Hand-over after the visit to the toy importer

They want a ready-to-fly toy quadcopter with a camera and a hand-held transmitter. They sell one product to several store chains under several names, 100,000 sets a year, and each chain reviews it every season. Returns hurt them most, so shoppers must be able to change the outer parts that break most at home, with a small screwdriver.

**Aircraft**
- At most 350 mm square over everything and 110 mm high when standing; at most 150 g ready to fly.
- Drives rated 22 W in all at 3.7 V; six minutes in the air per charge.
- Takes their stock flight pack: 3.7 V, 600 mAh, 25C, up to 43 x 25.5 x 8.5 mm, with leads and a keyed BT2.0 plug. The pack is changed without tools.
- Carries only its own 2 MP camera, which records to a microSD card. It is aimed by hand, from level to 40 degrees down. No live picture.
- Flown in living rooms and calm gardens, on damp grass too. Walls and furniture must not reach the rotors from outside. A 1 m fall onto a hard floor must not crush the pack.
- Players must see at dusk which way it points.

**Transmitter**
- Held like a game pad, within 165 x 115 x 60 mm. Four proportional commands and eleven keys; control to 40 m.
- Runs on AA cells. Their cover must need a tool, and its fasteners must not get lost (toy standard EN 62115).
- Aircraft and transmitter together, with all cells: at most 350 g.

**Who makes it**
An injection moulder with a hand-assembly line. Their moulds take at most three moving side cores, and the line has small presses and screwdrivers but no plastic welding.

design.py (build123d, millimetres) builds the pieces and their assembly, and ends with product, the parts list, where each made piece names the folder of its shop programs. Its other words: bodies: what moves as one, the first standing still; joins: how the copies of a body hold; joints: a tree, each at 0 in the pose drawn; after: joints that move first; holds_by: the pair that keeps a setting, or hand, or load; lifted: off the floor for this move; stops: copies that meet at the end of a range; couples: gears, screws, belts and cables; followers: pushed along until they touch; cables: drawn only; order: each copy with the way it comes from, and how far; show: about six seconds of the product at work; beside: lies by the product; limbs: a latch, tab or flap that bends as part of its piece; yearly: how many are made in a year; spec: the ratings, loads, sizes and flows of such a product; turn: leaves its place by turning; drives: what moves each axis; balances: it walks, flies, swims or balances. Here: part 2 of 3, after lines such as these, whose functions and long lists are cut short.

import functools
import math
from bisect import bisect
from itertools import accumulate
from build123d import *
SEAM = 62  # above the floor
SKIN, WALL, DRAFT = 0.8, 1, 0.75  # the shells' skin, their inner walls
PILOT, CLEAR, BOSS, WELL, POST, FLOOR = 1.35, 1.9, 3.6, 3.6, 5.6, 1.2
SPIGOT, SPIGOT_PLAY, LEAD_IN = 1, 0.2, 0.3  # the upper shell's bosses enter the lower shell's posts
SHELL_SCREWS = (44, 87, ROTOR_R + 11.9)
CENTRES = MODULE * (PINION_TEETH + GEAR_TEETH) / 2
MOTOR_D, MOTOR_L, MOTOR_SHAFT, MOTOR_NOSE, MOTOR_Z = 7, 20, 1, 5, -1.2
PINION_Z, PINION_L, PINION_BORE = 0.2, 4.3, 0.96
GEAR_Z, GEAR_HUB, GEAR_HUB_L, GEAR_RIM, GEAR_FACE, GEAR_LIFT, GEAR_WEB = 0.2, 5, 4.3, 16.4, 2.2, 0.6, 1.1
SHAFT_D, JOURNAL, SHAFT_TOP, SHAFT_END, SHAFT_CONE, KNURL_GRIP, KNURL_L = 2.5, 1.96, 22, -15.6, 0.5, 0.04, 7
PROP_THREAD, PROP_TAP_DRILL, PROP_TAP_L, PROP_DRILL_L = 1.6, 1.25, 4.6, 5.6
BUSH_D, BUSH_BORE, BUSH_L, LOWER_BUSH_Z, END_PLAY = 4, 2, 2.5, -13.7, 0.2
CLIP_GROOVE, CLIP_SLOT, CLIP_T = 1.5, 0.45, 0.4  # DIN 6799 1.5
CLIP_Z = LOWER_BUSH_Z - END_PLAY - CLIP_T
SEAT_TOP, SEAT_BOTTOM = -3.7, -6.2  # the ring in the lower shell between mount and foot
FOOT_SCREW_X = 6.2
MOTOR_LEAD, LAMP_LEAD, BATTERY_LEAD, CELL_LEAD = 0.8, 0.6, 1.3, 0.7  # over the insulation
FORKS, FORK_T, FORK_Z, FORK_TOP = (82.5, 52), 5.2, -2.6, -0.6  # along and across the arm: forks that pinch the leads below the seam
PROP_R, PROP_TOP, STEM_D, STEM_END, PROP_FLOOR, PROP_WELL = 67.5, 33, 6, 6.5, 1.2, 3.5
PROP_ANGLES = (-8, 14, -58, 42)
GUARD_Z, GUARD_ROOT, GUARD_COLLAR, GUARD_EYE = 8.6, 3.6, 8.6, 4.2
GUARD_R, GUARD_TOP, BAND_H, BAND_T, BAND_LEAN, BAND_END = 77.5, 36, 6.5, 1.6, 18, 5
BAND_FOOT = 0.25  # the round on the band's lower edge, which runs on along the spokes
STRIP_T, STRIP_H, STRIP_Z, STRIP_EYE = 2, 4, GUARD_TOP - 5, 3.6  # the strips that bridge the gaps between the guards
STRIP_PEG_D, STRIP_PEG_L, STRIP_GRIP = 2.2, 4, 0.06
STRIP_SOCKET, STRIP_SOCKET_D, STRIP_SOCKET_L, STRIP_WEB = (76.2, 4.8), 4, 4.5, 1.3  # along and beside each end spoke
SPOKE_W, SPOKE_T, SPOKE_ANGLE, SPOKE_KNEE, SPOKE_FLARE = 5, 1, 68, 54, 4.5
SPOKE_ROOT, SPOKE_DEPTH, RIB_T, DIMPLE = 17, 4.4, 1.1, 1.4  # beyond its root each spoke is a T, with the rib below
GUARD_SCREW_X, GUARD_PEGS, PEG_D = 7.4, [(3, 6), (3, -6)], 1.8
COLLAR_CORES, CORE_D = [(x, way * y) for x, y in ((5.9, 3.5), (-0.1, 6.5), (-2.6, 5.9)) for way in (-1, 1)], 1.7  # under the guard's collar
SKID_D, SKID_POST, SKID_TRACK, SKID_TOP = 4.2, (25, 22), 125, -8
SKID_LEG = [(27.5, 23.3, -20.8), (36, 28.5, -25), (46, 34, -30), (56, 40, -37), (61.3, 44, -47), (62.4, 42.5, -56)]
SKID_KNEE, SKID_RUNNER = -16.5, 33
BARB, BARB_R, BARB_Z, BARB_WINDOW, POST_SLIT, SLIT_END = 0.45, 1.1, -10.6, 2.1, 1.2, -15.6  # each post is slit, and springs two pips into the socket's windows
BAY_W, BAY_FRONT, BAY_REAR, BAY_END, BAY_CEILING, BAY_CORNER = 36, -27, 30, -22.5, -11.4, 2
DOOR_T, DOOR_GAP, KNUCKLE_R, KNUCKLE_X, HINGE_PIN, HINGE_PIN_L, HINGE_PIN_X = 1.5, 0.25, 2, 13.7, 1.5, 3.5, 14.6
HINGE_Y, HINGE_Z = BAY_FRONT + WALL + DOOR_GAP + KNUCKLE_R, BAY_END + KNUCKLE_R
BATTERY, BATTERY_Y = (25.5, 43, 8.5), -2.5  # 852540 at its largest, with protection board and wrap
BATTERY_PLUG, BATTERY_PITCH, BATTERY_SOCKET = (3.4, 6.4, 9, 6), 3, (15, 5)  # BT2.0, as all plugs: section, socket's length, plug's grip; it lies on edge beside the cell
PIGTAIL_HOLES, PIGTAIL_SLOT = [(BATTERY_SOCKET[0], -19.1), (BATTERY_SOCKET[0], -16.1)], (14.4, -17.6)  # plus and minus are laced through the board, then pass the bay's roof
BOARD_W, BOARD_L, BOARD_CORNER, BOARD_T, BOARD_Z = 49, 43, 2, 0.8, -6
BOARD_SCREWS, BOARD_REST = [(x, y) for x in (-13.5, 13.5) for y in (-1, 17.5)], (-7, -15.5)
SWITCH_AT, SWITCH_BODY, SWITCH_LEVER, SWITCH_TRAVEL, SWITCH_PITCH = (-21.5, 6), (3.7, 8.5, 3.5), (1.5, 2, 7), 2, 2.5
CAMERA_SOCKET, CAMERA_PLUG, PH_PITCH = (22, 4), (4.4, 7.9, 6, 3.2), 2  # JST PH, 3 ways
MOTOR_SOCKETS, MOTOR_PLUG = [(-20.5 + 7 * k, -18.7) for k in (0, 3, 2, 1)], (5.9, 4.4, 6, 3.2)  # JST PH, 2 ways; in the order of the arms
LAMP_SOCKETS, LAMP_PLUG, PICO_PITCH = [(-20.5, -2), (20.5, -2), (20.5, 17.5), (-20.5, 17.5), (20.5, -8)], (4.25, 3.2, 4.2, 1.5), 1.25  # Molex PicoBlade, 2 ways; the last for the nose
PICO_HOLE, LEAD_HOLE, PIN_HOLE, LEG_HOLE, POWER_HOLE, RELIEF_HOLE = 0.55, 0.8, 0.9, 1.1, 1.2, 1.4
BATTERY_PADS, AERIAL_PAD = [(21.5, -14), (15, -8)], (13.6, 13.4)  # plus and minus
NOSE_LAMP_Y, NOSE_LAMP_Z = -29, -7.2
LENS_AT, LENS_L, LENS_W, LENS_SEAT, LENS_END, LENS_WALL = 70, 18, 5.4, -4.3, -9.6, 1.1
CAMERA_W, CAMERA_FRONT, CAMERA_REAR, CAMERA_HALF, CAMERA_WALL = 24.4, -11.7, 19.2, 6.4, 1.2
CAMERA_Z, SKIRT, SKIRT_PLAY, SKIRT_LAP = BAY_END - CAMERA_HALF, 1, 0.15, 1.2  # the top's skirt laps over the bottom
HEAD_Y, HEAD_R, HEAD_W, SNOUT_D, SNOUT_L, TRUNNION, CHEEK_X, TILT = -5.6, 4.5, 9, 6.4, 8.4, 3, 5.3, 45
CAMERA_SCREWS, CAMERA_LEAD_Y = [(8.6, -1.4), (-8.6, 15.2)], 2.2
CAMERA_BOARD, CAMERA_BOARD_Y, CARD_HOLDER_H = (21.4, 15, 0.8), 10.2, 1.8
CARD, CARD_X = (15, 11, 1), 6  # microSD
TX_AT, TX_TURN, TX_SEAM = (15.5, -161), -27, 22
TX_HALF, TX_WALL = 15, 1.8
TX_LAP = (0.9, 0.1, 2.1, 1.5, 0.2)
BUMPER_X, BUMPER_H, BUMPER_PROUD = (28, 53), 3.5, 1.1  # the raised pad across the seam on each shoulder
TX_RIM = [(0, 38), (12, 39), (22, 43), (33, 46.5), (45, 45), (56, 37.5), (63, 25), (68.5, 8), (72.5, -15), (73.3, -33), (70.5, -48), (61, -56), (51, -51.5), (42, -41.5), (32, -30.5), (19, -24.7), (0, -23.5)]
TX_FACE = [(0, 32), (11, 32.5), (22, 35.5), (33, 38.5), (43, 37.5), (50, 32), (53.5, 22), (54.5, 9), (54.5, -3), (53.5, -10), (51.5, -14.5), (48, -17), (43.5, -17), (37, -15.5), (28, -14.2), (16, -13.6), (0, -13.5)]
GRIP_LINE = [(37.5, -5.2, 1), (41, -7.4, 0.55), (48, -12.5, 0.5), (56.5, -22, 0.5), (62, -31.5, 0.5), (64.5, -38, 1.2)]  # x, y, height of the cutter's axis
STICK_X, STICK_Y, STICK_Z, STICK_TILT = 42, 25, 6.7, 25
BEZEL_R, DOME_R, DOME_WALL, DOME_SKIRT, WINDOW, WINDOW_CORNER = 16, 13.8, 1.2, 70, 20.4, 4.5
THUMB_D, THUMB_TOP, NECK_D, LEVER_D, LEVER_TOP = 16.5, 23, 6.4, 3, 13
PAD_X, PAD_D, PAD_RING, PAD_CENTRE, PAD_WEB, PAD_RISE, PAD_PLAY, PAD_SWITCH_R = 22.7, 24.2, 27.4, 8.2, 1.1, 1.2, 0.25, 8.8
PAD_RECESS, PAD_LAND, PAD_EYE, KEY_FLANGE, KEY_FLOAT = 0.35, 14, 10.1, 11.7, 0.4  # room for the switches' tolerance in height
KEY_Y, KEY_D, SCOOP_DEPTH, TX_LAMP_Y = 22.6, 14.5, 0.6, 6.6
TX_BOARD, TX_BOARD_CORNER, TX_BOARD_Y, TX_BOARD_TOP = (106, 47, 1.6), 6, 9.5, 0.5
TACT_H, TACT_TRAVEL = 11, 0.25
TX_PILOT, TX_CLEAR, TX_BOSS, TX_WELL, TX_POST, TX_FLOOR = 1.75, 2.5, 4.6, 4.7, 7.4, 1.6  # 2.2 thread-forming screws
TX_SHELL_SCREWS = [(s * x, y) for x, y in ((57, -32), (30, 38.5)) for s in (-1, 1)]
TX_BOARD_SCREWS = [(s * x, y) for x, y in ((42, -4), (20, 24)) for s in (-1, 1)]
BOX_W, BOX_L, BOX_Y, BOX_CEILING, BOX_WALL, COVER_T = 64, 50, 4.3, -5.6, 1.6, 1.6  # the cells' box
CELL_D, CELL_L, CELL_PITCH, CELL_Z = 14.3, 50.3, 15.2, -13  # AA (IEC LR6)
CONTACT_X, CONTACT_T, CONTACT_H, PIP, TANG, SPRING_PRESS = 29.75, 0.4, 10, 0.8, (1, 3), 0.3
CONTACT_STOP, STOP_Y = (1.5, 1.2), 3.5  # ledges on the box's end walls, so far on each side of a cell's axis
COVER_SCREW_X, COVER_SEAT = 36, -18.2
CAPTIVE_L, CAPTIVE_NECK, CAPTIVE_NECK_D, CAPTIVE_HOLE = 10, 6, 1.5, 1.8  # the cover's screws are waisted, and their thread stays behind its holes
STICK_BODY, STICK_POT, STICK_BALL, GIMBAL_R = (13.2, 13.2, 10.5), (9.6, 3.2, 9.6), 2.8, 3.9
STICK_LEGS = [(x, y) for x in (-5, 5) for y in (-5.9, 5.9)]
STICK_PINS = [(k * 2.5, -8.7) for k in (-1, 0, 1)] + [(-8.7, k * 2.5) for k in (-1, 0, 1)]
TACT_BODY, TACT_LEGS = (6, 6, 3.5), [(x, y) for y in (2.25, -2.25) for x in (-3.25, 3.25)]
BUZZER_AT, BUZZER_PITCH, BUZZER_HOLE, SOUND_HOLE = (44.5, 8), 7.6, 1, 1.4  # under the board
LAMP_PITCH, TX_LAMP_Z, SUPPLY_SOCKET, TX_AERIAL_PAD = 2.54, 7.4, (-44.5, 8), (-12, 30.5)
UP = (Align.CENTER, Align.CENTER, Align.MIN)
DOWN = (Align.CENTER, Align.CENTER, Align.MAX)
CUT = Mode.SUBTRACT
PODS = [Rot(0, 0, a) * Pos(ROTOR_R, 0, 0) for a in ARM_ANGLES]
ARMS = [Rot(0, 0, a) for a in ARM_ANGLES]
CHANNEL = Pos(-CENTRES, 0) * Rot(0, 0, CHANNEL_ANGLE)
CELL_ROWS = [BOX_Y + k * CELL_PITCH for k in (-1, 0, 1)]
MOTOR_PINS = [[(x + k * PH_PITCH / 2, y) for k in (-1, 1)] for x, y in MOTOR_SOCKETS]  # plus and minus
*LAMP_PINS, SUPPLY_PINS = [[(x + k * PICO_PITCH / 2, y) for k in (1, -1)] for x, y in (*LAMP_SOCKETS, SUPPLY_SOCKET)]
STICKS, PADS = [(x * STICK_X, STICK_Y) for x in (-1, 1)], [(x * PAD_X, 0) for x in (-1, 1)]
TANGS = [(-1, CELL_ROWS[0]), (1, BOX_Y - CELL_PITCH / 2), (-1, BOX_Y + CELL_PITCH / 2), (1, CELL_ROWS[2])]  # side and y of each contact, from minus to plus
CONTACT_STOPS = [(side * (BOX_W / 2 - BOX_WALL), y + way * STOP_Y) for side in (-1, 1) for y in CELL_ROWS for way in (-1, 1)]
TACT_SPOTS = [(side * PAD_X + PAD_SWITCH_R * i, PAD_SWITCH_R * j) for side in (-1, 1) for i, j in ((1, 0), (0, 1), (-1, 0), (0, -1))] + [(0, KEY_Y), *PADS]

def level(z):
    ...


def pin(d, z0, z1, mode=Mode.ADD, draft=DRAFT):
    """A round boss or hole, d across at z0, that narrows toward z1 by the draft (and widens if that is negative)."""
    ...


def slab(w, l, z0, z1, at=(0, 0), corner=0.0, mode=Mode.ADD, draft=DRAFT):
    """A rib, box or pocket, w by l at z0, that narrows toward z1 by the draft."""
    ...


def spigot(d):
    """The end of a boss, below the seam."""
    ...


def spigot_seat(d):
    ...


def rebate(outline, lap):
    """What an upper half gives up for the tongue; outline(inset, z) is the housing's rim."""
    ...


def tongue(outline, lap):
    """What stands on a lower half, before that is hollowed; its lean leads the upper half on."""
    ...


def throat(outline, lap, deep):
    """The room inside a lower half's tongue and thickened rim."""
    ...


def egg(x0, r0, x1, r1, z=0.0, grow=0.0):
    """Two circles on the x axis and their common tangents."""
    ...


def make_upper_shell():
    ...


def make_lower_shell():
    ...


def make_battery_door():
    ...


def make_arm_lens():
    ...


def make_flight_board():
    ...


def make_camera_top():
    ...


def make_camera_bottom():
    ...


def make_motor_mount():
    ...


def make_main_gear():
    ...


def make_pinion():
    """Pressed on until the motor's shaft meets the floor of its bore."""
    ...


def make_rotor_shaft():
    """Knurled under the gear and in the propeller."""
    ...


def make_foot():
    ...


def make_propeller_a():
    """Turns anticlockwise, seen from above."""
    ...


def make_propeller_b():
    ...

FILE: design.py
def guard_line(off):
    """The middle (off 0), top (1) or underside (-1) of collar, spokes and band, as radius and height."""
    lean = math.radians(BAND_LEAN)
    along, normal = Vector(math.sin(lean), math.cos(lean)), Vector(-math.cos(lean), math.sin(lean))
    top = Vector(GUARD_R - BAND_T / 2, GUARD_TOP - BAND_T / 2) + normal * (off * BAND_T / 2)
    collar, spoke = GUARD_Z + GUARD_ROOT * (1 + off) / 2, GUARD_Z + GUARD_ROOT - SPOKE_T * (1 - off) / 2
    return [Vector(GUARD_EYE, collar), Vector(GUARD_COLLAR + 2, collar), Vector(SPOKE_ROOT, spoke), Vector(SPOKE_KNEE, spoke), top - along * (BAND_H - BAND_T / 2), top], along


def spoke_rib():
    """Under the middle spoke, from the collar round the knee into the band."""
    (_, collar, root, knee, band, _), along = guard_line(0)
    low = GUARD_Z + GUARD_ROOT - SPOKE_DEPTH
    with BuildPart(mode=Mode.PRIVATE) as rib:
        with BuildSketch(Plane.XZ):
            with BuildLine():
                Polyline(knee, root, collar, (collar.X, GUARD_Z), (root.X, low), (knee.X + 1, low))
                Spline((knee.X + 1, low), band + along, tangents=[(1, 0), (0, 1)])
                Line(band + along, band)
                Spline(knee, band, tangents=[(1, 0), along])
            make_face()
        extrude(amount=RIB_T, both=True)
        slab(2 * GUARD_R, RIB_T, low - 0.5, GUARD_TOP, mode=Mode.INTERSECT, draft=-0.55)
    return rib.part


def make_guard():
    (*_, inner, _), along = guard_line(1)
    edge, side = Vector(GUARD_R + 10, 0).rotate(Axis.Z, SPOKE_ANGLE), Vector(0, SPOKE_W / 2).rotate(Axis.Z, SPOKE_ANGLE)
    rib = spoke_rib()
    with BuildSketch(mode=Mode.PRIVATE) as windows:
        Circle(inner.X + 0.1)
        Circle(GUARD_COLLAR + 1, mode=CUT)
        with PolarLocations(0, 3, -SPOKE_ANGLE, 3 * SPOKE_ANGLE):
            Rectangle(GUARD_R, SPOKE_W, align=(Align.MIN, Align.CENTER), mode=CUT)
        add(windows.faces().sort_by(Axis.X)[0], mode=CUT)
        fillet([v for v in windows.vertices() if math.hypot(v.X, v.Y) > SPOKE_KNEE], SPOKE_FLARE)
        fillet([v for v in windows.vertices() if math.hypot(v.X, v.Y) < SPOKE_KNEE], 1.5)
    with BuildPart() as guard:
        with BuildSketch(Plane.XZ):
            with BuildLine():
                ends = []
                for off in (1, -1):
                    (eye, collar, root, knee, band, top), _ = guard_line(off)
                    Polyline(eye, collar, root, knee)
                    Spline(knee, band, tangents=[knee - root, along])
                    Line(band, top)
                    ends += [eye, top]
                Line(ends[0], ends[2])
                TangentArc(ends[1], ends[3], tangent=along)
            make_face()
        revolve(axis=Axis.Z)
        with BuildSketch() as fan:
            Polygon((side.X, -side.Y), (edge.X + side.X, -edge.Y - side.Y), (100, -edge.Y), (100, edge.Y), edge + side, side, align=None)
            Circle(GUARD_COLLAR)
            with Locations((-GUARD_EYE, 0)):
                Rectangle(20, 30, align=(Align.MAX, Align.CENTER), mode=CUT)
            Rectangle(2 * GUARD_COLLAR, 2 * GUARD_EYE - 1, align=(Align.MAX, Align.CENTER), mode=CUT)
            Circle(GUARD_EYE + 0.1, mode=CUT)
            fillet([v for v in fan.vertices() if abs(v.X + GUARD_EYE) < 0.01], 1.2)
            add(windows.sketch, mode=CUT)
        extrude(amount=GUARD_TOP + 1, mode=Mode.INTERSECT)
        fillet(guard.edges().filter_by(lambda e: abs(math.hypot(e.center().X, e.center().Y) - inner.X - 0.1) < 0.01).group_by(Axis.Z)[0], BAND_FOOT)
        for way in (-1, 1):  # the band's ends are rounded off
            with BuildSketch(Plane(Vector(GUARD_R - 6, 0, GUARD_TOP).rotate(Axis.Z, way * SPOKE_ANGLE), x_dir=Vector(0, 1).rotate(Axis.Z, way * SPOKE_ANGLE), z_dir=Vector(1, 0).rotate(Axis.Z, way * SPOKE_ANGLE))):
                with Locations((way * (SPOKE_W / 2 + 0.2 - BAND_END), 0.2 - BAND_END)):
                    Rectangle(2 * BAND_END, 2 * BAND_END, align=(Align.MIN if way > 0 else Align.MAX, Align.MIN))
                    Circle(BAND_END, mode=CUT)
            extrude(amount=10, mode=CUT)
        with PolarLocations(0, 3, -SPOKE_ANGLE, 3 * SPOKE_ANGLE):
            add(rib)
        with Locations(*GUARD_PEGS):
            pin(PEG_D, GUARD_Z, GUARD_Z - 2)
            pin(DIMPLE, GUARD_Z + GUARD_ROOT, GUARD_Z + 1.2, CUT)
        with Locations(*COLLAR_CORES):
            pin(CORE_D, GUARD_Z, GUARD_Z + GUARD_ROOT - 1.2, CUT)
        with Locations((GUARD_SCREW_X, 0)):
            pin(CLEAR, GUARD_Z, GUARD_Z + GUARD_ROOT + 1, CUT, 0)
        along_spoke, beside = STRIP_SOCKET
        for way in (-1, 1):  # a socket beyond each end of the band, on a web that lies under the band
            with Locations(Rot(0, 0, way * SPOKE_ANGLE)):
                with Locations((along_spoke - 0.85, way * beside / 2, STRIP_Z)):
                    Box(STRIP_WEB, beside, STRIP_SOCKET_L, align=DOWN)
                with Locations((along_spoke, way * beside)):
                    pin(STRIP_SOCKET_D, STRIP_Z, STRIP_Z - STRIP_SOCKET_L)
                    pin(STRIP_PEG_D - STRIP_GRIP, STRIP_Z, STRIP_Z - STRIP_SOCKET_L - 1, CUT, 0.5)
    return guard.part


def make_guard_strip():
    """About the aircraft's axis, with +x outboard between two guards."""
    at = (PODS[2] * Rot(0, 0, -SPOKE_ANGLE) * Pos(STRIP_SOCKET[0], -STRIP_SOCKET[1])).position
    with BuildPart() as strip:
        slab(STRIP_T, 2 * at.Y, STRIP_Z, STRIP_Z + STRIP_H, (at.X, 0))
        with Locations((at.X, at.Y), (at.X, -at.Y)):
            pin(STRIP_EYE, STRIP_Z, STRIP_Z + STRIP_H)
            pin(STRIP_PEG_D, STRIP_Z, STRIP_Z - STRIP_PEG_L, draft=0.5)
    return strip.part


def skid_path():
    x, y = SKID_POST
    low = SKID_D / 2 - SEAM
    with BuildLine() as path:
        for way in (-1, 1):
            Line((x, way * y, SKID_TOP), (x, way * y, SKID_KNEE))
            points = [Vector(a, way * b, c) for a, b, c in ((x, y, SKID_KNEE), *SKID_LEG, (SKID_TRACK / 2, SKID_RUNNER, low))]
            add(Edge.make_spline(points, [(0, 0, -1), (0, -way, 0)], parameters=[0, *accumulate((b - a).length for a, b in zip(points, points[1:]))], scale=False))
        Line((SKID_TRACK / 2, -SKID_RUNNER, low), (SKID_TRACK / 2, SKID_RUNNER, low))
    return path.wire()


def post_slits(reach=8):
    with BuildPart(mode=Mode.PRIVATE) as slits:
        with BuildSketch(Plane.YZ.offset(SKID_POST[0] - SKID_D / 2 - 0.2)):
            with Locations(*[(way * SKID_POST[1], SLIT_END) for way in (-1, 1)]):
                flare = POST_SLIT / 2 + reach * math.tan(math.radians(1.5))
                Polygon((-POST_SLIT / 2, 0), (POST_SLIT / 2, 0), (flare, reach), (-flare, reach), align=None)
        extrude(amount=reach)
    return slits.part


def make_skid():
    path = skid_path()
    with BuildPart() as skid:
        with BuildSketch(level(SKID_TOP)):
            with Locations((SKID_POST[0], -SKID_POST[1])):
                Circle(SKID_D / 2)
        sweep(path=path)
        fillet(skid.edges().group_by(Axis.Z)[-1], SKID_D / 2 - 0.3)
        with Locations(*[(SKID_POST[0], way * SKID_POST[1] + side * (SKID_D / 2 + BARB - BARB_R), BARB_Z) for way in (-1, 1) for side in (-1, 1)]):
            Sphere(BARB_R, rotation=(0, 90, 0))
        add(post_slits(), mode=CUT)
    return skid.part


# ======== transmitter
def tx_ring(rise, side, wall):
    """The shells' contour: rise runs from 0 at the seam to 1 at the flat face."""
    rim, face = ([Vector(*p) for p in half] + [Vector(-x, y) for x, y in half[-2:0:-1]] for half in (TX_RIM, TX_FACE))
    turn, last = rise * math.radians(86), math.radians(86)
    high, inward = math.sin(turn) / math.sin(last), 0.04 * rise + 0.96 * (1 - math.cos(turn)) / (1 - math.cos(last))
    points = []
    for k, (r, f) in enumerate(zip(rim, face)):
        ahead = (rim[(k + 1) % len(rim)] - r).normalized() + (r - rim[k - 1]).normalized()
        r = r + Vector(ahead.Y, -ahead.X).normalized() * wall
        points.append(r + (f - r) * inward + Vector(0, 0, side * high * (TX_HALF - wall)))
    steps = [0, *accumulate((b - a).length ** 0.5 for a, b in zip(rim, rim[1:] + rim[:1]))]
    return Wire([Edge.make_spline(points, periodic=True, parameters=steps)])


@functools.cache
def tx_skin(side, wall=0.0):
    return Solid.make_loft([tx_ring(k / 10, side, wall) for k in range(11)])


def tx_line(inset, z):
    return tx_ring(0, 1, inset).moved(Pos(0, 0, z))


def bumpers(side):
    """That half of the raised pad on each shoulder."""
    with BuildPart(mode=Mode.PRIVATE) as pads:
        add(Solid.make_loft([tx_line(-BUMPER_PROUD, 0), tx_line(-BUMPER_PROUD / 3, side * BUMPER_H)], ruled=True))
        with BuildSketch(mode=Mode.PRIVATE) as spans:
            with Locations(*[(x * sum(BUMPER_X) / 2, 45) for x in (-1, 1)]):
                Rectangle(BUMPER_X[1] - BUMPER_X[0], 20)
        extrude(spans.sketch, side * 5, taper=10, mode=Mode.INTERSECT)
    return pads.part


def pad_keys(play, corner=0.45):
    """Four segments, smaller than their openings by the play."""
    with BuildSketch(mode=Mode.PRIVATE) as keys:
        Circle(PAD_D / 2 - play)
        Circle(PAD_CENTRE / 2 + PAD_WEB + play, mode=CUT)
        for turn in (-45, 45):
            Rectangle(PAD_RING, PAD_WEB + 2 * play, rotation=turn, mode=CUT)
        if corner:
            fillet(keys.vertices(), corner)
    return keys.sketch


def make_front_shell():
    inner, pivots = TX_HALF - TX_WALL, [(x, y, STICK_Z) for x, y in STICKS]
    keys = pad_keys(0)
    with BuildPart() as room:
        add(tx_skin(1, TX_WALL))
        add(rebate(tx_line, TX_LAP))
        with Locations(*pivots):
            Sphere(DOME_R + 0.5, arc_size1=10, align=None)
        with BuildSketch(level(inner - 1)):  # room for each pad's rim to rise; the land in its middle keeps it down
            with Locations(*PADS):
                Circle(PAD_D / 2 + 1.5)
                Circle(PAD_LAND / 2, mode=CUT)
        extrude(amount=1 + PAD_RECESS)
        with Locations(*TX_SHELL_SCREWS):
            pin(TX_BOSS, LEAD_IN - SPIGOT, TX_HALF, CUT, -DRAFT)
        with Locations(*TX_BOARD_SCREWS):
            pin(TX_BOSS, TX_BOARD_TOP, TX_HALF, CUT, -DRAFT)
    with BuildPart() as shell:
        add(tx_skin(1))
        add(bumpers(1))
        with BuildSketch(level(TX_HALF - SCOOP_DEPTH)):
            add(Pos(0, KEY_Y) * Rot(0, 0, 90) * egg(1.5, 10, 20, 14.5))
        extrude(amount=2, mode=CUT)
        for x in (-1, 1):  # the line that runs down each grip and fades at both ends
            spots = [tx_skin(1).find_intersection_points(Axis((x * a, b, 30), (0, 0, -1)))[0][0] + Vector(0, 0, lift) for a, b, lift in GRIP_LINE]
            line = Edge.make_spline(spots)
            add(Solid.sweep(Face(Wire.make_circle(0.9, Plane(line @ 0, x_dir=(line % 0).cross(Vector(0, 0, 1)).cross(line % 0), z_dir=line % 0))), line), mode=CUT)
        with Locations(*pivots):
            Sphere(BEZEL_R, arc_size1=10, align=None)
        with Locations(*PADS):
            pin(PAD_RING + 2, TX_HALF - 0.6, TX_HALF + PAD_RISE, draft=30)
        add(room.part, mode=CUT)
        with Locations(*TX_SHELL_SCREWS):
            spigot(TX_BOSS)
            pin(TX_PILOT + 0.1, -SPIGOT, 10.5, CUT, 0.55)
        with Locations(*TX_BOARD_SCREWS):
            pin(TX_PILOT + 0.1, TX_BOARD_TOP, inner - 0.6, CUT, 0.55)
        with BuildSketch(level(inner - 1)):
            with Locations(*PADS):
                add(keys)
                Circle(PAD_CENTRE / 2)
            with Locations((0, KEY_Y)):
                Circle(KEY_D / 2 + PAD_PLAY)
            with Locations((0, TX_LAMP_Y)):
                Circle(2.6)
            with Locations(*STICKS):
                RectangleRounded(WINDOW, WINDOW, WINDOW_CORNER)
        extrude(amount=15, mode=CUT)
    return shell.part


def make_rear_shell():
    mouth, roof, tip = COVER_T - TX_SEAM, BOX_CEILING + BOX_WALL, COVER_SEAT - TX_FLOOR + CAPTIVE_L
    ears = [(x * COVER_SCREW_X, BOX_Y) for x in (-1, 1)]
    with BuildPart() as room:
        add(tx_skin(-1, TX_WALL))
        Box(200, 200, 5, align=UP)
        add(throat(tx_line, TX_LAP, TX_HALF), mode=Mode.INTERSECT)
        slab(BOX_W, BOX_L, roof, -TX_HALF, (0, BOX_Y), 3, CUT, -0.5)
        with Locations(*TX_SHELL_SCREWS):
            pin(TX_POST, 0, -TX_HALF, CUT, -DRAFT)
        with Locations(*ears):
            pin(TX_BOSS, tip + 2, -TX_HALF, CUT, -DRAFT)
    with BuildPart() as shell:
        add(tx_skin(-1))
        add(bumpers(-1))
        add(tongue(tx_line, TX_LAP))
        slab(BOX_W, BOX_L, mouth, roof - 0.5, (0, BOX_Y), 3, draft=-DRAFT)
        with Locations(*ears):
            pin(TX_BOSS, COVER_SEAT, -TX_HALF + 0.5, draft=-DRAFT)
        add(room.part, mode=CUT)
        with BuildPart(mode=CUT):  # room for three cells, less the ribs between them
            slab(BOX_W - 2 * BOX_WALL, BOX_L - 2 * BOX_WALL, mouth, BOX_CEILING, (0, BOX_Y), 3 - BOX_WALL)
            for y in (-1, 1):
                slab(36, 1.2, BOX_CEILING - 4.6, BOX_CEILING, (0, BOX_Y + y * CELL_PITCH / 2), mode=CUT, draft=-DRAFT)
            for at in CONTACT_STOPS:  # the contacts are pressed in until they stand on these
                slab(2 * CONTACT_STOP[0], CONTACT_STOP[1], CELL_Z + CONTACT_H / 2, BOX_CEILING, at, mode=CUT, draft=-DRAFT)
        for x, y in TANGS:
            slab(TANG[0] - 0.02, TANG[1] - 0.04, BOX_CEILING, roof, (x * (CONTACT_X + CONTACT_T - TANG[0] / 2), y), mode=CUT, draft=0)
        with Locations(*TX_SHELL_SCREWS):
            pin(TX_WELL, -SPIGOT - TX_FLOOR, -TX_HALF - 1, CUT, -DRAFT)
            pin(TX_CLEAR, -SPIGOT - TX_FLOOR, -SPIGOT, CUT, 0)
            spigot_seat(TX_BOSS)
        with Locations(*ears):
            pin(TX_CLEAR, COVER_SEAT - TX_FLOOR + CAPTIVE_NECK, COVER_SEAT, CUT, -DRAFT)  # takes the thread when the screw is undone
            pin(TX_PILOT, COVER_SEAT, tip + 0.7, CUT, 0)
        with BuildSketch(level(-TX_HALF)):
            with Locations(BUZZER_AT):
                Circle(SOUND_HOLE / 2)
                with PolarLocations(3, 6):
                    Circle(SOUND_HOLE / 2)
        extrude(amount=TX_WALL + 1, mode=CUT)
    return shell.part


def make_cell_cover():
    ears = [(x * COVER_SCREW_X, BOX_Y) for x in (-1, 1)]
    with BuildPart() as cover:
        with BuildSketch(level(-TX_SEAM)):
            with Locations((0, BOX_Y)):
                RectangleRounded(BOX_W, BOX_L, 3)
                SlotCenterToCenter(2 * COVER_SCREW_X, TX_POST + 1)
        extrude(amount=COVER_T)
        with Locations(*ears):
            pin(TX_POST, COVER_T - TX_SEAM, COVER_SEAT)
            pin(TX_WELL, COVER_SEAT - TX_FLOOR, -TX_SEAM, CUT, -DRAFT)
            pin(CAPTIVE_HOLE, COVER_SEAT - TX_FLOOR, COVER_SEAT, CUT, 0)
        for y in (-1, 1):  # ribs between the cells
            slab(36, 1.1, COVER_T - TX_SEAM, COVER_T - TX_SEAM + 3, (0, BOX_Y + y * CELL_PITCH / 2))
    return cover.part


def make_transmitter_board():
    legs = [(x + a, y + b) for x, y in TACT_SPOTS for a, b in TACT_LEGS] + [(x + a, y + b) for x, y in STICKS for a, b in STICK_LEGS + STICK_PINS]
    with BuildPart() as board:
        slab(*TX_BOARD[:2], 0, TX_BOARD[2], (0, TX_BOARD_Y), TX_BOARD_CORNER, draft=0)
        for spots, d in ((TX_BOARD_SCREWS, TX_CLEAR), (legs, LEG_HOLE), ([(x * LAMP_PITCH / 2, TX_LAMP_Y) for x in (-1, 1)], PIN_HOLE), ([TX_AERIAL_PAD], LEAD_HOLE), (SUPPLY_PINS, PICO_HOLE),
                         ([(BUZZER_AT[0] + x * BUZZER_PITCH / 2, BUZZER_AT[1]) for x in (-1, 1)], BUZZER_HOLE)):
            with Locations(*spots):
                Hole(d / 2)
    return board.part


def make_stick_cap():
    """About the stick's pivot. Its dome lies under the bezel, which keeps it on the lever."""
    skirt, wall = math.radians(DOME_SKIRT), DOME_WALL
    on = lambda r, a: (r * math.sin(a), r * math.cos(a))
    neck, boss = math.asin(NECK_D / 2 / DOME_R), math.asin(2.8 / (DOME_R - wall))
    with BuildPart() as cap:
        with BuildSketch(Plane.XZ):
            with BuildLine():
                ThreePointArc((0, THUMB_TOP), (THUMB_D / 4, THUMB_TOP - 0.2), (THUMB_D / 2 - 1.2, THUMB_TOP - 0.7))
                ThreePointArc((THUMB_D / 2 - 1.2, THUMB_TOP - 0.7), (THUMB_D / 2, THUMB_TOP - 2), (THUMB_D / 2 - 1.2, THUMB_TOP - 3.2))
                Polyline((THUMB_D / 2 - 1.2, THUMB_TOP - 3.2), (NECK_D / 2, THUMB_TOP - 4), on(DOME_R, neck))
                RadiusArc(on(DOME_R, neck), on(DOME_R, skirt), DOME_R)
                Line(on(DOME_R, skirt), on(DOME_R - wall, skirt))
                RadiusArc(on(DOME_R - wall, skirt), on(DOME_R - wall, boss), wall - DOME_R)
                Polyline(on(DOME_R - wall, boss), (2.7, 7.5), (0, 7.5), (0, THUMB_TOP))
            make_face()
        revolve(axis=Axis.Z)
        pin(LEVER_D - 0.08, 7.5, LEVER_TOP, CUT, 0)
        pin(LEVER_D - 0.6, LEVER_TOP, THUMB_TOP - 2.2, CUT)
    return cap.part


def make_pad():
    """Four keys on one ring, which lies on their four switches: it presses one, and rocks on the two beside it."""
    under, top, disc, lean = TX_BOARD_TOP + TACT_H, TX_HALF + PAD_RISE + 0.7, 1.2, 0.08
    keys = lambda play, z, corner: [Pos(0, 0, z) * f for f in sorted(pad_keys(play, corner).faces(), key=lambda f: (round(f.center().X / 5), round(f.center().Y / 5)))]
    with BuildPart() as pad:
        pin(PAD_D + 2, under, under + disc)
        for foot, face in zip(keys(PAD_PLAY, under + disc, 0.45), keys(PAD_PLAY + lean, top, 0.45)):
            loft([foot, face], ruled=True)
        with BuildPart(mode=CUT):  # the keys are hollow, but for the ribs that press the switches
            for mouth, floor in zip(keys(PAD_PLAY + 1.15, under, 0), keys(PAD_PLAY + 1.15 + lean, top - 1.3, 0)):
                loft([mouth, floor], ruled=True)
            for x, y in ((1, 0), (0, 1), (-1, 0), (0, -1)):
                slab(1.1 + 6 * abs(x), 1.1 + 6 * abs(y), under, top, (x * PAD_SWITCH_R, y * PAD_SWITCH_R), mode=CUT, draft=-DRAFT)
        pin(PAD_EYE, under, under + disc, CUT, 0)
    return pad.part


def round_key(d, flange, top, wall):
    """Hollow, with a stem on its switch and a flange under the shell."""
    with BuildPart() as key:
        pin(d, KEY_FLANGE, top)
        fillet(key.edges().group_by(Axis.Z)[-1], wall - 0.1)
        pin(d + 2 * flange, KEY_FLANGE, TX_HALF - TX_WALL - KEY_FLOAT)
        pin(d - 2 * wall, KEY_FLANGE, top - wall - 0.1, CUT)
        pin(2.2, top - wall - 0.1, TX_BOARD_TOP + TACT_H)
    return key.part


def make_power_key():
    return round_key(KEY_D, 1.25, TX_HALF + 1.4, 1.3)


def make_centre_key():
    return round_key(PAD_CENTRE - 2 * PAD_PLAY, 0.85, TX_HALF + PAD_RISE + 0.7, 1.1)


# ======== bought parts
def cross_recess(d, top):
    with BuildSketch(level(top), mode=Mode.PRIVATE) as cross:
        for turn in (0, 90):
            Rectangle(d, d / 4, rotation=turn)
    extrude(cross.sketch, -0.45 * d, mode=CUT)


def make_tapping_screw(d, length):
    head, high = 1.9 * d, 0.83 * d
    with BuildPart() as screw:
        pin(head, 0, high, draft=0)
        fillet(screw.edges().group_by(Axis.Z)[-1], 0.4 * d)
        pin(d, 0, 0.8 * d - length, draft=0)
        pin(d, 0.8 * d - length, -length, draft=27)
        cross_recess(d, high)
    return screw.part


def make_captive_screw():
    with BuildPart() as screw:
        pin(4.2, 0, 1.8, draft=0)
        fillet(screw.edges().group_by(Axis.Z)[-1], 0.9)
        pin(CAPTIVE_NECK_D, 0, -CAPTIVE_NECK, draft=0)
        pin(2.2, -CAPTIVE_NECK, -CAPTIVE_L, draft=0)
        chamfer(screw.edges().group_by(Axis.Z)[0], 0.35)
        cross_recess(2.2, 1.8)
    return screw.part


def make_propeller_screw():
    with BuildPart() as screw:  # ISO 7045 M1.6 x 4
        pin(3.2, 0, 1.3, draft=0)
        fillet(screw.edges().group_by(Axis.Z)[-1], 0.7)
        pin(PROP_THREAD, 0, -4, draft=0)
        chamfer(screw.edges().group_by(Axis.Z)[0], 0.19)
        cross_recess(PROP_THREAD, 1.3)
    return screw.part


def make_motor_can():
    with BuildPart() as can:
        pin(MOTOR_D, 0, -MOTOR_L, draft=0)
        fillet(can.edges().group_by(Axis.Z)[-1], 0.4)
        pin(2.5, 0, 0.5, draft=0)
        pin(MOTOR_D - 1, -MOTOR_L, 0.4 - MOTOR_L, CUT, 0)
        pin(MOTOR_SHAFT + 0.06, 0.5, 2 - MOTOR_L, CUT, 0)
    return can.part


def make_motor_shaft():
    with BuildPart() as shaft:
        pin(MOTOR_SHAFT, MOTOR_NOSE, 3 - MOTOR_L, draft=0)
        chamfer(shaft.edges().group_by(Axis.Z)[-1], 0.1)
    return shaft.part


def make_bush():
    with BuildPart() as bush:
        pin(BUSH_D, 0, BUSH_L, draft=0)
        Hole(BUSH_BORE / 2)
        chamfer(bush.edges().filter_by(GeomType.CIRCLE), 0.15)
    return bush.part


def make_shaft_clip():
    with BuildPart() as clip:  # DIN 6799 1.5
        with BuildSketch():
            Circle(2)
            Circle(CLIP_GROOVE / 2, mode=CUT)
            Polygon((0, -0.64), (0.6, -0.64), (2.1, -1.1), (2.1, 1.1), (0.6, 0.64), (0, 0.64), align=None, mode=CUT)
        extrude(amount=CLIP_T)
    return clip.part


def make_hinge_pin():
    with BuildPart() as dowel:
        pin(HINGE_PIN, 0, HINGE_PIN_L, draft=0)
        chamfer(dowel.edges().filter_by(GeomType.CIRCLE), 0.15)
    return dowel.part


def make_lamp(d, high, legs=4.0):
    with BuildPart() as lamp:
        pin(d + 0.8, 0, 1, draft=0)
        pin(d, 1, high, draft=0)
        fillet(lamp.edges().group_by(Axis.Z)[-1], d / 2 - 0.05)
        with GridLocations(LAMP_PITCH, 0, 2, 1):
            Box(0.5, 0.5, legs, align=DOWN)
    return lamp.part


def make_battery():
    with BuildPart() as battery:
        Box(*BATTERY, align=UP)
        fillet(battery.edges(), 1.5)
    return battery.part


def make_socket(size, pins=(), pin_d=0.0, board=BOARD_T):
    """Open toward -z; seated on its board at z = 0, its pins through it."""
    w, l, high, _ = size
    with BuildPart() as socket:
        Box(w, l, high, align=DOWN)
        slab(w - 1.2, l - 1.2, -high / 3, -high, mode=CUT, draft=0)
        slab(1, 1, -high / 3, -high, (w / 2 - 1, l / 2 - 1), draft=0)  # key
        for at in pins:
            with Locations(at):
                pin(pin_d, 0, board + 1.2, draft=0)
    return socket.part


def make_plug(size):
    w, l, high, grip = size
    with BuildPart() as plug:
        slab(w - 1.17, l - 1.17, -high / 3, -high, draft=0)
        slab(1, 1, -high / 3, -high, (w / 2 - 1, l / 2 - 1), mode=CUT, draft=0)
        slab(w, l, -high, -high - grip, corner=0.5, draft=0)
    return plug.part


def make_switch_body():
    with BuildPart() as body:
        Box(*SWITCH_BODY, align=DOWN)
        slab(SWITCH_LEVER[0] + 0.1, SWITCH_LEVER[1] + SWITCH_TRAVEL, 1 - SWITCH_BODY[2], -SWITCH_BODY[2], mode=CUT, draft=0)
        with GridLocations(0, SWITCH_PITCH, 1, 3):
            Box(0.4, 0.6, BOARD_T + 1.5, align=UP)
    return body.part


def make_switch_lever():
    with BuildPart() as lever:
        slab(*SWITCH_LEVER[:2], 0.95 - SWITCH_BODY[2], -SWITCH_BODY[2] - SWITCH_LEVER[2], (0, -SWITCH_TRAVEL / 2), draft=0)
    return lever.part


def make_camera_head():
    with BuildPart() as head:
        Cylinder(HEAD_R, HEAD_W, rotation=(0, 90, 0))
        Cylinder(TRUNNION / 2, 2 * CHEEK_X + 2.6, rotation=(0, 90, 0))
        pin(SNOUT_D, 0, SNOUT_L, draft=0)
        pin(SNOUT_D - 1.6, SNOUT_L, SNOUT_L - 1, CUT, 55)
    return head.part


def make_friction_ring():
    with BuildPart() as ring:
        Torus(TRUNNION / 2 + 0.5, 0.5)
    return ring.part


def make_camera_board():
    with BuildPart() as board:
        slab(*CAMERA_BOARD[:2], 0, -CAMERA_BOARD[2], (0, CAMERA_BOARD_Y), 1.5, draft=0)
        with Locations(CAMERA_SCREWS[1]):
            Hole(POST / 2 + 0.15)
            Box(POST + 0.3, POST + 0.3, 3, align=(Align.MAX, Align.MIN, Align.CENTER), mode=CUT)
        slab(12.8, CARD[1] + 1.4, 0, CARD_HOLDER_H, (CAMERA_BOARD[0] / 2 - 6.4, CAMERA_BOARD_Y), draft=0)
        slab(*CARD[:2], 0.4, 0.37 + CARD[2], (CARD_X, CAMERA_BOARD_Y), mode=CUT, draft=0)
        slab(6, 6, -CAMERA_BOARD[2], -CAMERA_BOARD[2] - 1, (0, CAMERA_BOARD_Y), draft=0)
    return board.part


def make_memory_card():
    with BuildPart() as card:
        slab(*CARD[:2], 0, CARD[2], corner=0.8, draft=0)
    return card.part


def make_stick_base():
    """About the lever's pivot."""
    under, tilt = TX_BOARD_TOP - STICK_Z, math.radians(STICK_TILT)
    with BuildPart() as base:
        slab(*STICK_BODY[:2], under, under + STICK_BODY[2], corner=0.6, draft=0)
        out = -(STICK_BODY[0] + STICK_POT[1]) / 2
        slab(STICK_POT[0], STICK_POT[1], under, under + STICK_POT[2], (0, out), draft=0)
        slab(STICK_POT[1], STICK_POT[0], under, under + STICK_POT[2], (out, 0), draft=0)
        Sphere(GIMBAL_R + 0.1, mode=CUT)
        Cylinder(0.75, STICK_BODY[0] - 1, rotation=(0, 90, 0), mode=CUT)
        slab(LEVER_D / math.cos(tilt), LEVER_D / math.cos(tilt), 0, 5, mode=CUT, draft=-STICK_TILT)
        with Locations(*STICK_LEGS, *STICK_PINS):
            pin(0.8, under, under - 3, draft=0)
    return base.part


def make_stick_gimbal():
    with BuildPart() as gimbal:
        Sphere(GIMBAL_R)
        Box(10, 10, 2.2, mode=Mode.INTERSECT)
        Cylinder(0.7, STICK_BODY[0] - 1.2, rotation=(0, 90, 0))
        Sphere(STICK_BALL + 0.05, mode=CUT)
        Cylinder(0.55, 10, rotation=(90, 0, 0), mode=CUT)
    return gimbal.part


def make_stick_lever():
    with BuildPart() as lever:
        Sphere(STICK_BALL)
        Cylinder(0.5, 2 * GIMBAL_R - 0.4, rotation=(90, 0, 0))
        pin(LEVER_D, 0, LEVER_TOP, draft=0)
        chamfer(lever.edges().group_by(Axis.Z)[-1], 0.3)
    return lever.part


def make_tact_body():
    with BuildPart() as body:
        Box(*TACT_BODY, align=UP)
        pin(3.6, TACT_BODY[2], 1.5 - TACT_TRAVEL, CUT, 0)
        with Locations(*[(x, y, 0.8) for x, y in TACT_LEGS]):
            Box(0.6, 0.7, 3.8, align=DOWN)
    return body.part


def make_tact_plunger():
    with BuildPart() as plunger:
        pin(3.5, 1.5, TACT_BODY[2], draft=0)
        pin(3.5, TACT_BODY[2], TACT_H, draft=1.5)
    return plunger.part


def make_cell():
    with BuildPart() as cell:
        pin(CELL_D, 0, CELL_L - 1.2, draft=0)
        fillet(cell.edges().filter_by(GeomType.CIRCLE), 0.45)
        pin(5.1, CELL_L - 1.2, CELL_L, draft=0)
    return cell.part


def make_contact(pip=None, spring=None):
    """A plate that faces -x, with a pip for a cell's plus and a conical spring for a minus at these y."""
    spots = [y for y in (pip, spring) if y is not None]
    reach, wire = 2 * CONTACT_X - CELL_L - PIP + SPRING_PRESS, 0.5
    with BuildPart() as contact:
        slab(CONTACT_T, max(spots) - min(spots) + CONTACT_H, -CONTACT_H / 2, CONTACT_H / 2, (CONTACT_T / 2, 0), draft=0)
        slab(*TANG, CONTACT_H / 2 - 0.5, BOX_CEILING + BOX_WALL + 1 - CELL_Z, (CONTACT_T - TANG[0] / 2, 0), draft=0)
        if pip is not None:
            with Locations(Location((0, pip, 0), (0, -90, 0))):
                pin(5, 0, PIP, draft=40)
        if spring is not None:
            coil = Edge.make_helix(reach / 4, reach - wire / 2, 3.8, angle=-12)
            add(Location((0.05, spring, 0), (0, -90, 0)) * Solid.sweep(Face(Wire.make_circle(wire / 2, Plane(coil @ 0, z_dir=coil % 0))), coil, is_frenet=True))
    return contact.part


# ======== places
AIR = Pos(0, 0, SEAM)
TX = Pos(*TX_AT, TX_SEAM) * Rot(0, 0, TX_TURN)
CAMERA = AIR * Pos(0, 0, CAMERA_Z)
HEAD = CAMERA * Pos(0, HEAD_Y)
DRIVES = [AIR * pod for pod in PODS]
MOTORS = [pod * Pos(-CENTRES, 0, MOTOR_Z) for pod in DRIVES]
LENSES = [AIR * arm * Pos(LENS_AT, 0) for arm in ARMS]
PIVOTS = [TX * Pos(x, y, STICK_Z) for x, y in STICKS]
TACTS = [TX * Pos(x, y, TX_BOARD_TOP) for x, y in TACT_SPOTS]
CONTACTS = [TX * Pos(x * CONTACT_X, y, CELL_Z) * Rot(0, 0, 90 - 90 * x) for x, y in TANGS]
FLIP = Rot(180, 0, 0)
MOTOR_PORTS, LAMP_PORTS = ([AIR * Pos(x, y, BOARD_Z + BOARD_T) * FLIP for x, y in spots] for spots in (MOTOR_SOCKETS, LAMP_SOCKETS))
BATTERY_PORT = AIR * Pos(*BATTERY_SOCKET, BAY_END + DOOR_T + BATTERY_PLUG[1] / 2) * Rot(90, 0, 0)
CAMERA_PORT, SUPPLY_PORT = AIR * Pos(*CAMERA_SOCKET, BOARD_Z), TX * Pos(*SUPPLY_SOCKET, TX_BOARD_TOP - TX_BOARD[2])

if __name__ == "__main__":
    foot, guard, strip, skid, lens, mount = make_foot(), make_guard(), make_guard_strip(), make_skid(), make_arm_lens(), make_motor_mount()
    gear, pinion, shaft, prop_a, prop_b = make_main_gear(), make_pinion(), make_rotor_shaft(), make_propeller_a(), make_propeller_b()
    can, spindle, bush, clip, dowel, ring = make_motor_can(), make_motor_shaft(), make_bush(), make_shaft_clip(), make_hinge_pin(), make_friction_ring()
    screw, short, prop_screw, long, medium = make_tapping_screw(1.7, 6), make_tapping_screw(1.7, 5), make_propeller_screw(), make_tapping_screw(2.2, 8), make_tapping_screw(2.2, 6.5)
    guard_screw, captive, centre_key = make_tapping_screw(1.7, 8), make_captive_screw(), make_centre_key()
    ph_pins, pico_pins = ([(k * pitch / 2, 0) for k in (-1, 1)] for pitch in (PH_PITCH, PICO_PITCH))
    motor_socket, motor_plug, lamp_socket, lamp_plug = make_socket(MOTOR_PLUG, ph_pins, 0.6), make_plug(MOTOR_PLUG), make_socket(LAMP_PLUG, pico_pins, 0.3), make_plug(LAMP_PLUG)
    cap, pad, base, gimbal, lever = make_stick_cap(), make_pad(), make_stick_base(), make_stick_gimbal(), make_stick_lever()
    tact, plunger, cell, lamp = make_tact_body(), make_tact_plunger(), make_cell(), make_lamp(3, 5.2)
    spun = [Pos(pod.position) * Rot(0, 0, a) for pod, a in zip(DRIVES, PROP_ANGLES)]
    assembly = Compound(children=[
        AIR * make_lower_shell(),  # Lower shell-1
        AIR * make_upper_shell(),  # Upper shell-1
        *[AIR * arm * Pos(s, 0, -SPIGOT - FLOOR) * FLIP * screw for arm in ARMS for s in SHELL_SCREWS],  # Shell screw
        *[pod * mount for pod in DRIVES],  # Motor mount
        *[pod * Pos(0, 0, z) * bush for pod in DRIVES for z in (GEAR_Z - BUSH_L, LOWER_BUSH_Z)],  # Bush
        *[motor * can for motor in MOTORS],  # Motor can
        *[motor * spindle for motor in MOTORS],  # Motor shaft
        *[pod * Pos(-CENTRES, 0, PINION_Z) * pinion for pod in DRIVES],  # Pinion
        *[pod * shaft for pod in DRIVES],  # Rotor shaft
        *[pod * Pos(0, 0, GEAR_Z) * gear for pod in DRIVES],  # Main gear
        *[pod * Pos(0, 0, CLIP_Z) * Rot(0, 0, 180) * clip for pod in DRIVES],  # Shaft clip
        *[place * prop_a for place in spun[::2]],  # Propeller A
        *[place * prop_b for place in spun[1::2]],  # Propeller B
        *[place * Pos(0, 0, SHAFT_TOP + PROP_FLOOR) * prop_screw for place in spun],  # Propeller screw
        *[pod * foot for pod in DRIVES],  # Foot
        *[pod * Pos(FOOT_SCREW_X, 0, SEAT_BOTTOM - FLOOR) * FLIP * screw for pod in DRIVES],  # Foot screw
        *[pod * guard for pod in DRIVES],  # Guard
        *[pod * Pos(GUARD_SCREW_X, 0, GUARD_Z + GUARD_ROOT) * guard_screw for pod in DRIVES],  # Guard screw
        *[AIR * arm * Rot(0, 0, 45) * strip for arm in ARMS],  # Guard strip
        *[AIR * Rot(0, 0, a) * skid for a in (0, 180)],  # Skid
        *[place * lens for place in LENSES],  # Arm lens
        *[place * Pos(0, 0, LENS_SEAT + LENS_WALL + 1) * FLIP * Rot(0, 0, 90) * lamp for place in LENSES],  # Arm lamp
        AIR * Location((0, NOSE_LAMP_Y, NOSE_LAMP_Z), (90, 0, 0)) * make_lamp(5, 8.6),  # Nose lamp-1
        AIR * Pos(0, 0, BOARD_Z) * make_flight_board(),  # Flight board-1
        *[AIR * Pos(x, y, BOARD_Z + BOARD_T) * short for x, y in BOARD_SCREWS],  # Board screw
        AIR * Pos(*SWITCH_AT, BOARD_Z) * make_switch_body(),  # Power switch-1
        AIR * Pos(*SWITCH_AT, BOARD_Z) * make_switch_lever(),  # Switch lever-1
        *[port * motor_socket for port in MOTOR_PORTS],  # Motor socket
        *[port * motor_plug for port in MOTOR_PORTS],  # Motor plug
        *[port * lamp_socket for port in LAMP_PORTS],  # Lamp socket
        *[port * lamp_plug for port in LAMP_PORTS],  # Lamp plug
        BATTERY_PORT * make_socket(BATTERY_PLUG),  # Battery socket-1
        BATTERY_PORT * make_plug(BATTERY_PLUG),  # Battery plug-1
        CAMERA_PORT * make_socket(CAMERA_PLUG, [(0, k * PH_PITCH) for k in (-1, 0, 1)], 0.6),  # Camera socket-1
        CAMERA_PORT * make_plug(CAMERA_PLUG),  # Camera plug-1
        AIR * Pos(0, BATTERY_Y, BAY_END + DOOR_T) * make_battery(),  # Battery-1
        AIR * make_battery_door(),  # Battery door-1
        *[AIR * Location((x * HINGE_PIN_X, HINGE_Y, HINGE_Z), (0, x * 90, 0)) * dowel for x in (-1, 1)],  # Hinge pin
        CAMERA * make_camera_top(),  # Camera top-1
        CAMERA * make_camera_bottom(),  # Camera bottom-1
        CAMERA * make_camera_board(),  # Camera board-1
        CAMERA * Pos(CARD_X, CAMERA_BOARD_Y, 0.4) * make_memory_card(),  # Memory card-1
        HEAD * Rot(90, 0, 0) * make_camera_head(),  # Camera head-1
        *[HEAD * Location((x * (HEAD_W / 2 + CHEEK_X) / 2, 0, 0), (0, 90, 0)) * ring for x in (-1, 1)],  # Friction ring
        *[CAMERA * Pos(x, y, -FLOOR) * FLIP * screw for x, y in CAMERA_SCREWS],  # Camera screw
        TX * make_front_shell(),  # Front shell-1
        TX * make_rear_shell(),  # Rear shell-1
        *[TX * Pos(x, y, -SPIGOT - TX_FLOOR) * FLIP * long for x, y in TX_SHELL_SCREWS],  # Case screw
        TX * Pos(0, 0, TX_BOARD_TOP - TX_BOARD[2]) * make_transmitter_board(),  # Transmitter board-1
        *[TX * Pos(x, y, TX_BOARD_TOP - TX_BOARD[2]) * FLIP * medium for x, y in TX_BOARD_SCREWS],  # Post screw
        PIVOTS[0] * base,  # Throttle base-1
        PIVOTS[0] * gimbal,  # Throttle gimbal-1
        PIVOTS[0] * lever,  # Throttle lever-1
        PIVOTS[1] * base,  # Stick base-1
        PIVOTS[1] * gimbal,  # Stick gimbal-1
        PIVOTS[1] * lever,  # Stick lever-1
        *[place * cap for place in PIVOTS],  # Stick cap
        *[place * tact for place in TACTS],  # Tact switch
        *[place * plunger for place in TACTS],  # Tact plunger
        *[TX * Pos(x, y) * pad for x, y in PADS],  # Pad
        *[TX * Pos(x, y) * centre_key for x, y in PADS],  # Centre key
        TX * Pos(0, KEY_Y) * make_power_key(),  # Power key-1
        SUPPLY_PORT * make_socket(LAMP_PLUG, pico_pins, 0.3, TX_BOARD[2]),  # Supply socket-1
        SUPPLY_PORT * lamp_plug,  # Supply plug-1
        TX * Pos(0, TX_LAMP_Y, TX_LAMP_Z) * make_lamp(5, 8.6, TX_LAMP_Z - TX_BOARD_TOP + 3),  # Indicator-1
        CONTACTS[0] * make_contact(spring=0),  # Minus contact-1
        CONTACTS[1] * make_contact(-CELL_PITCH / 2, CELL_PITCH / 2),  # Right link-1
        CONTACTS[2] * make_contact(CELL_PITCH / 2, -CELL_PITCH / 2),  # Left link-1
        CONTACTS[3] * make_contact(pip=0),  # Plus contact-1
        *[TX * Location((x * (CONTACT_X - PIP - CELL_L), y, CELL_Z), (0, x * 90, 0)) * cell for x, y in zip((1, -1, 1), CELL_ROWS)],  # Cell
        TX * make_cell_cover(),  # Cell cover-1
        *[TX * Pos(x * COVER_SCREW_X, BOX_Y, COVER_SEAT - TX_FLOOR) * FLIP * captive for x in (-1, 1)],  # Cover screw
    ])


# ======== product
def spot(place, x=0.0, y=0.0, z=0.0):
    return [round(v, 3) for v in (place * Pos(x, y, z)).position]


def heading(place, x, y, z):
    return [round(v, 4) for v in ((place * Pos(x, y, z)).position - place.position).normalized()]


def copies(name, count, first=1):
    return [f"{name}-{k}" for k in range(first, first + count)]


def wire(d, colour, *stops):
    """Each stop: a place, a point and a direction there, and its body if that isn't the frame."""
    return {"d": d, "finish": f"{colour} pvc", "through": [[body[0] if body else "frame", spot(place, *at), heading(place, *way)] for place, at, way, *body in stops]}


def into_plug(start, at, plug, high):
    """The last stops of a lead that comes from start at that height, and turns down into a plug on the flight board."""
    end, way = BOARD_Z + BOARD_T + plug[2] + plug[3], (Vector(at) - Vector(start.X, start.Y)).normalized()
    return (AIR, (start.X, start.Y, high), way), (AIR, Vector(*at, high) - way * (high - end), way), (AIR, (*at, end), BELOW)


def arm_wires(k):
    """The motor's two leads pass under the mount's flange and lie in two forks; the lamp's lie in a fork on the other side of the screw posts."""
    arm, channel, back, inboard, leads = AIR * ARMS[k], DRIVES[k] * CHANNEL, MOTOR_Z - MOTOR_L, (-1, 0, 0), []
    bend, rise, under = 3 * MOTOR_LEAD + 0.1, (MOTOR_D + MOTOR_LEAD) / 2 + 0.05, SEAT_TOP - MOTOR_LEAD / 2 - 0.03
    for n, side in enumerate((-1, 1)):
        y = side * MOTOR_LEAD / 2
        t = FORK_T - y
        leads.append(wire(MOTOR_LEAD, (("red", "blue"), ("white", "black"))[k % 2][n], (channel, (rise - 2 * bend, 2 * y, back + 0.4), BELOW), (channel, (rise - 2 * bend, 2 * y, back - 1), BELOW),
                          (channel, (rise - bend, y, back - 1 - bend), (1, 0, 0)), (channel, (rise, y, back - 1), ABOVE), (channel, (rise, y, under - bend), ABOVE), (channel, (rise + bend, y, under), (1, 0, 0)),
                          *[(arm, (s + way, t, FORK_Z), inboard) for s in FORKS for way in (1, -1)], (arm, (SHELL_SCREWS[0], t, 0.5), (-1, 0, 0.8)),
                          *into_plug((ARMS[k] * Pos(32, t)).position, MOTOR_PINS[k][n], MOTOR_PLUG, 7.5 if k < 2 else 9)))
        t = side * LAMP_LEAD / 2 - FORK_T
        leads.append(wire(LAMP_LEAD, ("red", "black")[n], (arm, (LENS_AT, side * LAMP_PITCH / 2, LENS_SEAT + LENS_WALL + 5), ABOVE), (arm, (LENS_AT - 3, side * 1.1 - 1, 5), (-3, -1, 0)), (arm, (LENS_AT - 10, t, 0.5), (-1, 0, -0.8)),
                          *[(arm, (FORKS[1] + way, t, FORK_Z), inboard) for way in (1, -1)], (arm, (SHELL_SCREWS[0], t, 0), (-1, 0, 0.6)),
                          *into_plug((ARMS[k] * Pos(32, t)).position, LAMP_PINS[k][n], LAMP_PLUG, 5.5)))
    return leads


def battery_wires():
    """The board's pigtail, which lets the plug come 15 out of the bay, and the cell's own leads."""
    top, (x, y), bend, leads = BOARD_Z + BOARD_T, BATTERY_SOCKET, 3 * BATTERY_LEAD + 0.1, []
    level, tail = PIGTAIL_HOLES[1][1] + bend, y + BATTERY_PLUG[2] + BATTERY_PLUG[3]
    for pad, hole, side, colour in zip(BATTERY_PADS, PIGTAIL_HOLES, (-1, 1), ("red", "black")):
        z, span = BAY_END + DOOR_T + (BATTERY_PLUG[1] + side * BATTERY_PITCH) / 2, Vector(hole) - Vector(pad)
        leads.append(wire(BATTERY_LEAD, colour, (AIR, (*pad, top), ABOVE), (AIR, Vector(*pad, top + span.length / 2) + span / 2, span), (AIR, (*hole, top), BELOW),
                          (AIR, (*hole, z + level - hole[1]), BELOW), (AIR, (x, level, z), (0, 1, 0)), (AIR, (x, y, z), (0, 1, 0))))
        leads.append(wire(BATTERY_LEAD, colour, (AIR, (x, tail, z), (0, 1, 0)), (AIR, (x, tail + 3, z), (0, 1, 0)), (AIR, (x - bend, tail + 3 + bend, z), (-1, 0, 0)),
                          (AIR, (x - 2 * bend, tail + 3, z), (0, -1, 0)), (AIR, (x - 2 * bend, BATTERY_Y + BATTERY[1] / 2, z), (0, -1, 0))))
    return leads


def transmitter_wires():
    """The supply's two leads have a loop in the left grip, so that their plug goes in while the shells lie apart."""
    roof, plug, leads = BOX_CEILING + BOX_WALL + 0.5, TX_BOARD_TOP - TX_BOARD[2] - LAMP_PLUG[2] - LAMP_PLUG[3], []
    for (side, y), (a, b), lane, colour in zip((TANGS[3], TANGS[0]), SUPPLY_PINS, (1, 0), ("red", "black")):
        tang = Vector(side * (CONTACT_X + CONTACT_T - TANG[0] / 2), y, roof)
        edge = Vector(-BOX_W / 2 - 2, -12.5 + 4 * lane, roof)
        leads.append(wire(CELL_LEAD, colour, (TX, tang, edge - tang), (TX, edge, edge - tang), (TX, (-54, lane - 23, -5), (-1, 0, 0)), (TX, (lane - 64, -12, -6), (0, 1, -0.1)),
                          (TX, (a - 3.5, b - lane, plug - 3.5), (1, 0.3 * lane, 0)), (TX, (a, b, plug), ABOVE)))
    return [*leads, wire(0.8, "black", (TX, (*TX_AERIAL_PAD, TX_BOARD_TOP), ABOVE), (TX, (TX_AERIAL_PAD[0] + 4, 33, 5), (1, 0, 0)), (TX, (TX_AERIAL_PAD[0] + 28, 33, 5), (1, 0, 0)))]


def other_wires():
    """Nose lamp, aerial and camera."""
    top, plug, lane, leads = BOARD_Z + BOARD_T, BOARD_Z - CAMERA_PLUG[2] - CAMERA_PLUG[3], BAY_W / 2 + 2.5, []
    for side, at, colour in zip((1, -1), LAMP_PINS[4], ("red", "black")):
        x = side * LAMP_PITCH / 2
        leads.append(wire(LAMP_LEAD, colour, (AIR, (x, NOSE_LAMP_Y + 4, NOSE_LAMP_Z), (0, 1, 0)), (AIR, (x, NOSE_LAMP_Y + 6.2, NOSE_LAMP_Z + 2.2), ABOVE), *into_plug(Vector(9 + x, -20), at, LAMP_PLUG, 3.5)))
    leads.append(wire(0.8, "black", (AIR, (*AERIAL_PAD, top), ABOVE), (AIR, Vector(*AERIAL_PAD, top + 7) + Vector(-3, 4), (-3, 4, 0)), (AIR, Vector(*AERIAL_PAD, top + 7) + Vector(-15, 20), (-3, 4, 0))))
    leads.append(wire(1.3, "white", (AIR, (*CAMERA_SOCKET, plug), BELOW), (AIR, (CAMERA_SOCKET[0], -2, HINGE_Z), (0, -1, 0)), (AIR, (lane, HINGE_Y + 4, HINGE_Z), (0, -1, 0)),
                      (AIR, (lane, HINGE_Y, HINGE_Z - 4), BELOW),  # it turns about the door's axis, so that opening pulls nothing
                      (AIR, (lane - 0.5, HINGE_Y + 4, CAMERA_Z + 0.4), (0, 1, 0), "door"), (CAMERA, (CAMERA_W / 2 + 5.5, CAMERA_LEAD_Y - 4.5, 1.1), (0, 1, 0), "door"),
                      (CAMERA, (CAMERA_W / 2 + 1, CAMERA_LEAD_Y, 1.1), (-1, 0, 0), "door"), (CAMERA, (CAMERA_W / 2 - 3.5, CAMERA_LEAD_Y, 1.1), (-1, 0, 0), "door"), (CAMERA, (3, 3.4, 0.5), (-3, 1, -0.6), "door")))
    leads.append(wire(0.2, "orange", (HEAD, (0, HEAD_R, 0), (0, 1, 0), "camera head"), (CAMERA, (-1.4, 2.8, 4.2), (-0.4, 1, 0), "door"),  # the flat cable's loop has slack for the whole tilt
                      (CAMERA, (-2.6, 5.5, 0), BELOW, "door")))
    return leads


def put(names, way=(0, 0, 1), travel=40, place=AIR):
    return {"put": [names] if isinstance(names, str) else names, "from": heading(place, *way), "travel": travel}


def drive_steps(n):
    return {"group": f"drive {n}", "steps": [
        {"put": [f"Motor mount-{n}"]}, put(f"Bush-{2 * n - 1}", travel=8), put(f"Bush-{2 * n}", BELOW, 8),
        {"group": f"motor {n}", "steps": [{"put": [f"Motor can-{n}", f"Motor shaft-{n}"]}, put(f"Pinion-{n}", travel=8)]}, put(f"@motor {n}", BELOW, 25),
        {"group": f"rotor {n}", "steps": [{"put": [f"Rotor shaft-{n}"]}, put(f"Main gear-{n}", BELOW, 25)]}, put(f"@rotor {n}", travel=25),
        put(f"Shaft clip-{n}", (1, 0, 0), 12, DRIVES[n - 1])]}


def made(material, finish="white plastic", **more):
    return {"material": material, "finish": finish, **more}


def bought(name, material, finish, grams, **more):
    return {"bought": name, "material": material, "finish": finish, "grams": grams, **more}


RED, ABOVE, BELOW, FOUR = "#a8141a plastic", (0, 0, 1), (0, 0, -1), range(1, 5)
MOTOR = "coreless motor 7 x 20, shaft 1 with knurled tip, 3.7 V, 50000 rpm, 0.76 ohm"  # the knurl stands 0.03 above the drawn shaft
STICK = "thumb joystick, two axes, 2 x 10k potentiometers, with centring springs"
THROTTLE = "thumb joystick, two axes, 2 x 10k potentiometers, one axis on a friction brake, one with a centring spring"
UNITS = {1: "Throttle", 2: "Stick"}
TACT, SLIDE = "click switch, 6 square, 11 high, four legs, 160 gf", "slide switch SPDT, 8.5 x 3.7, 2 mm travel, lever 7"
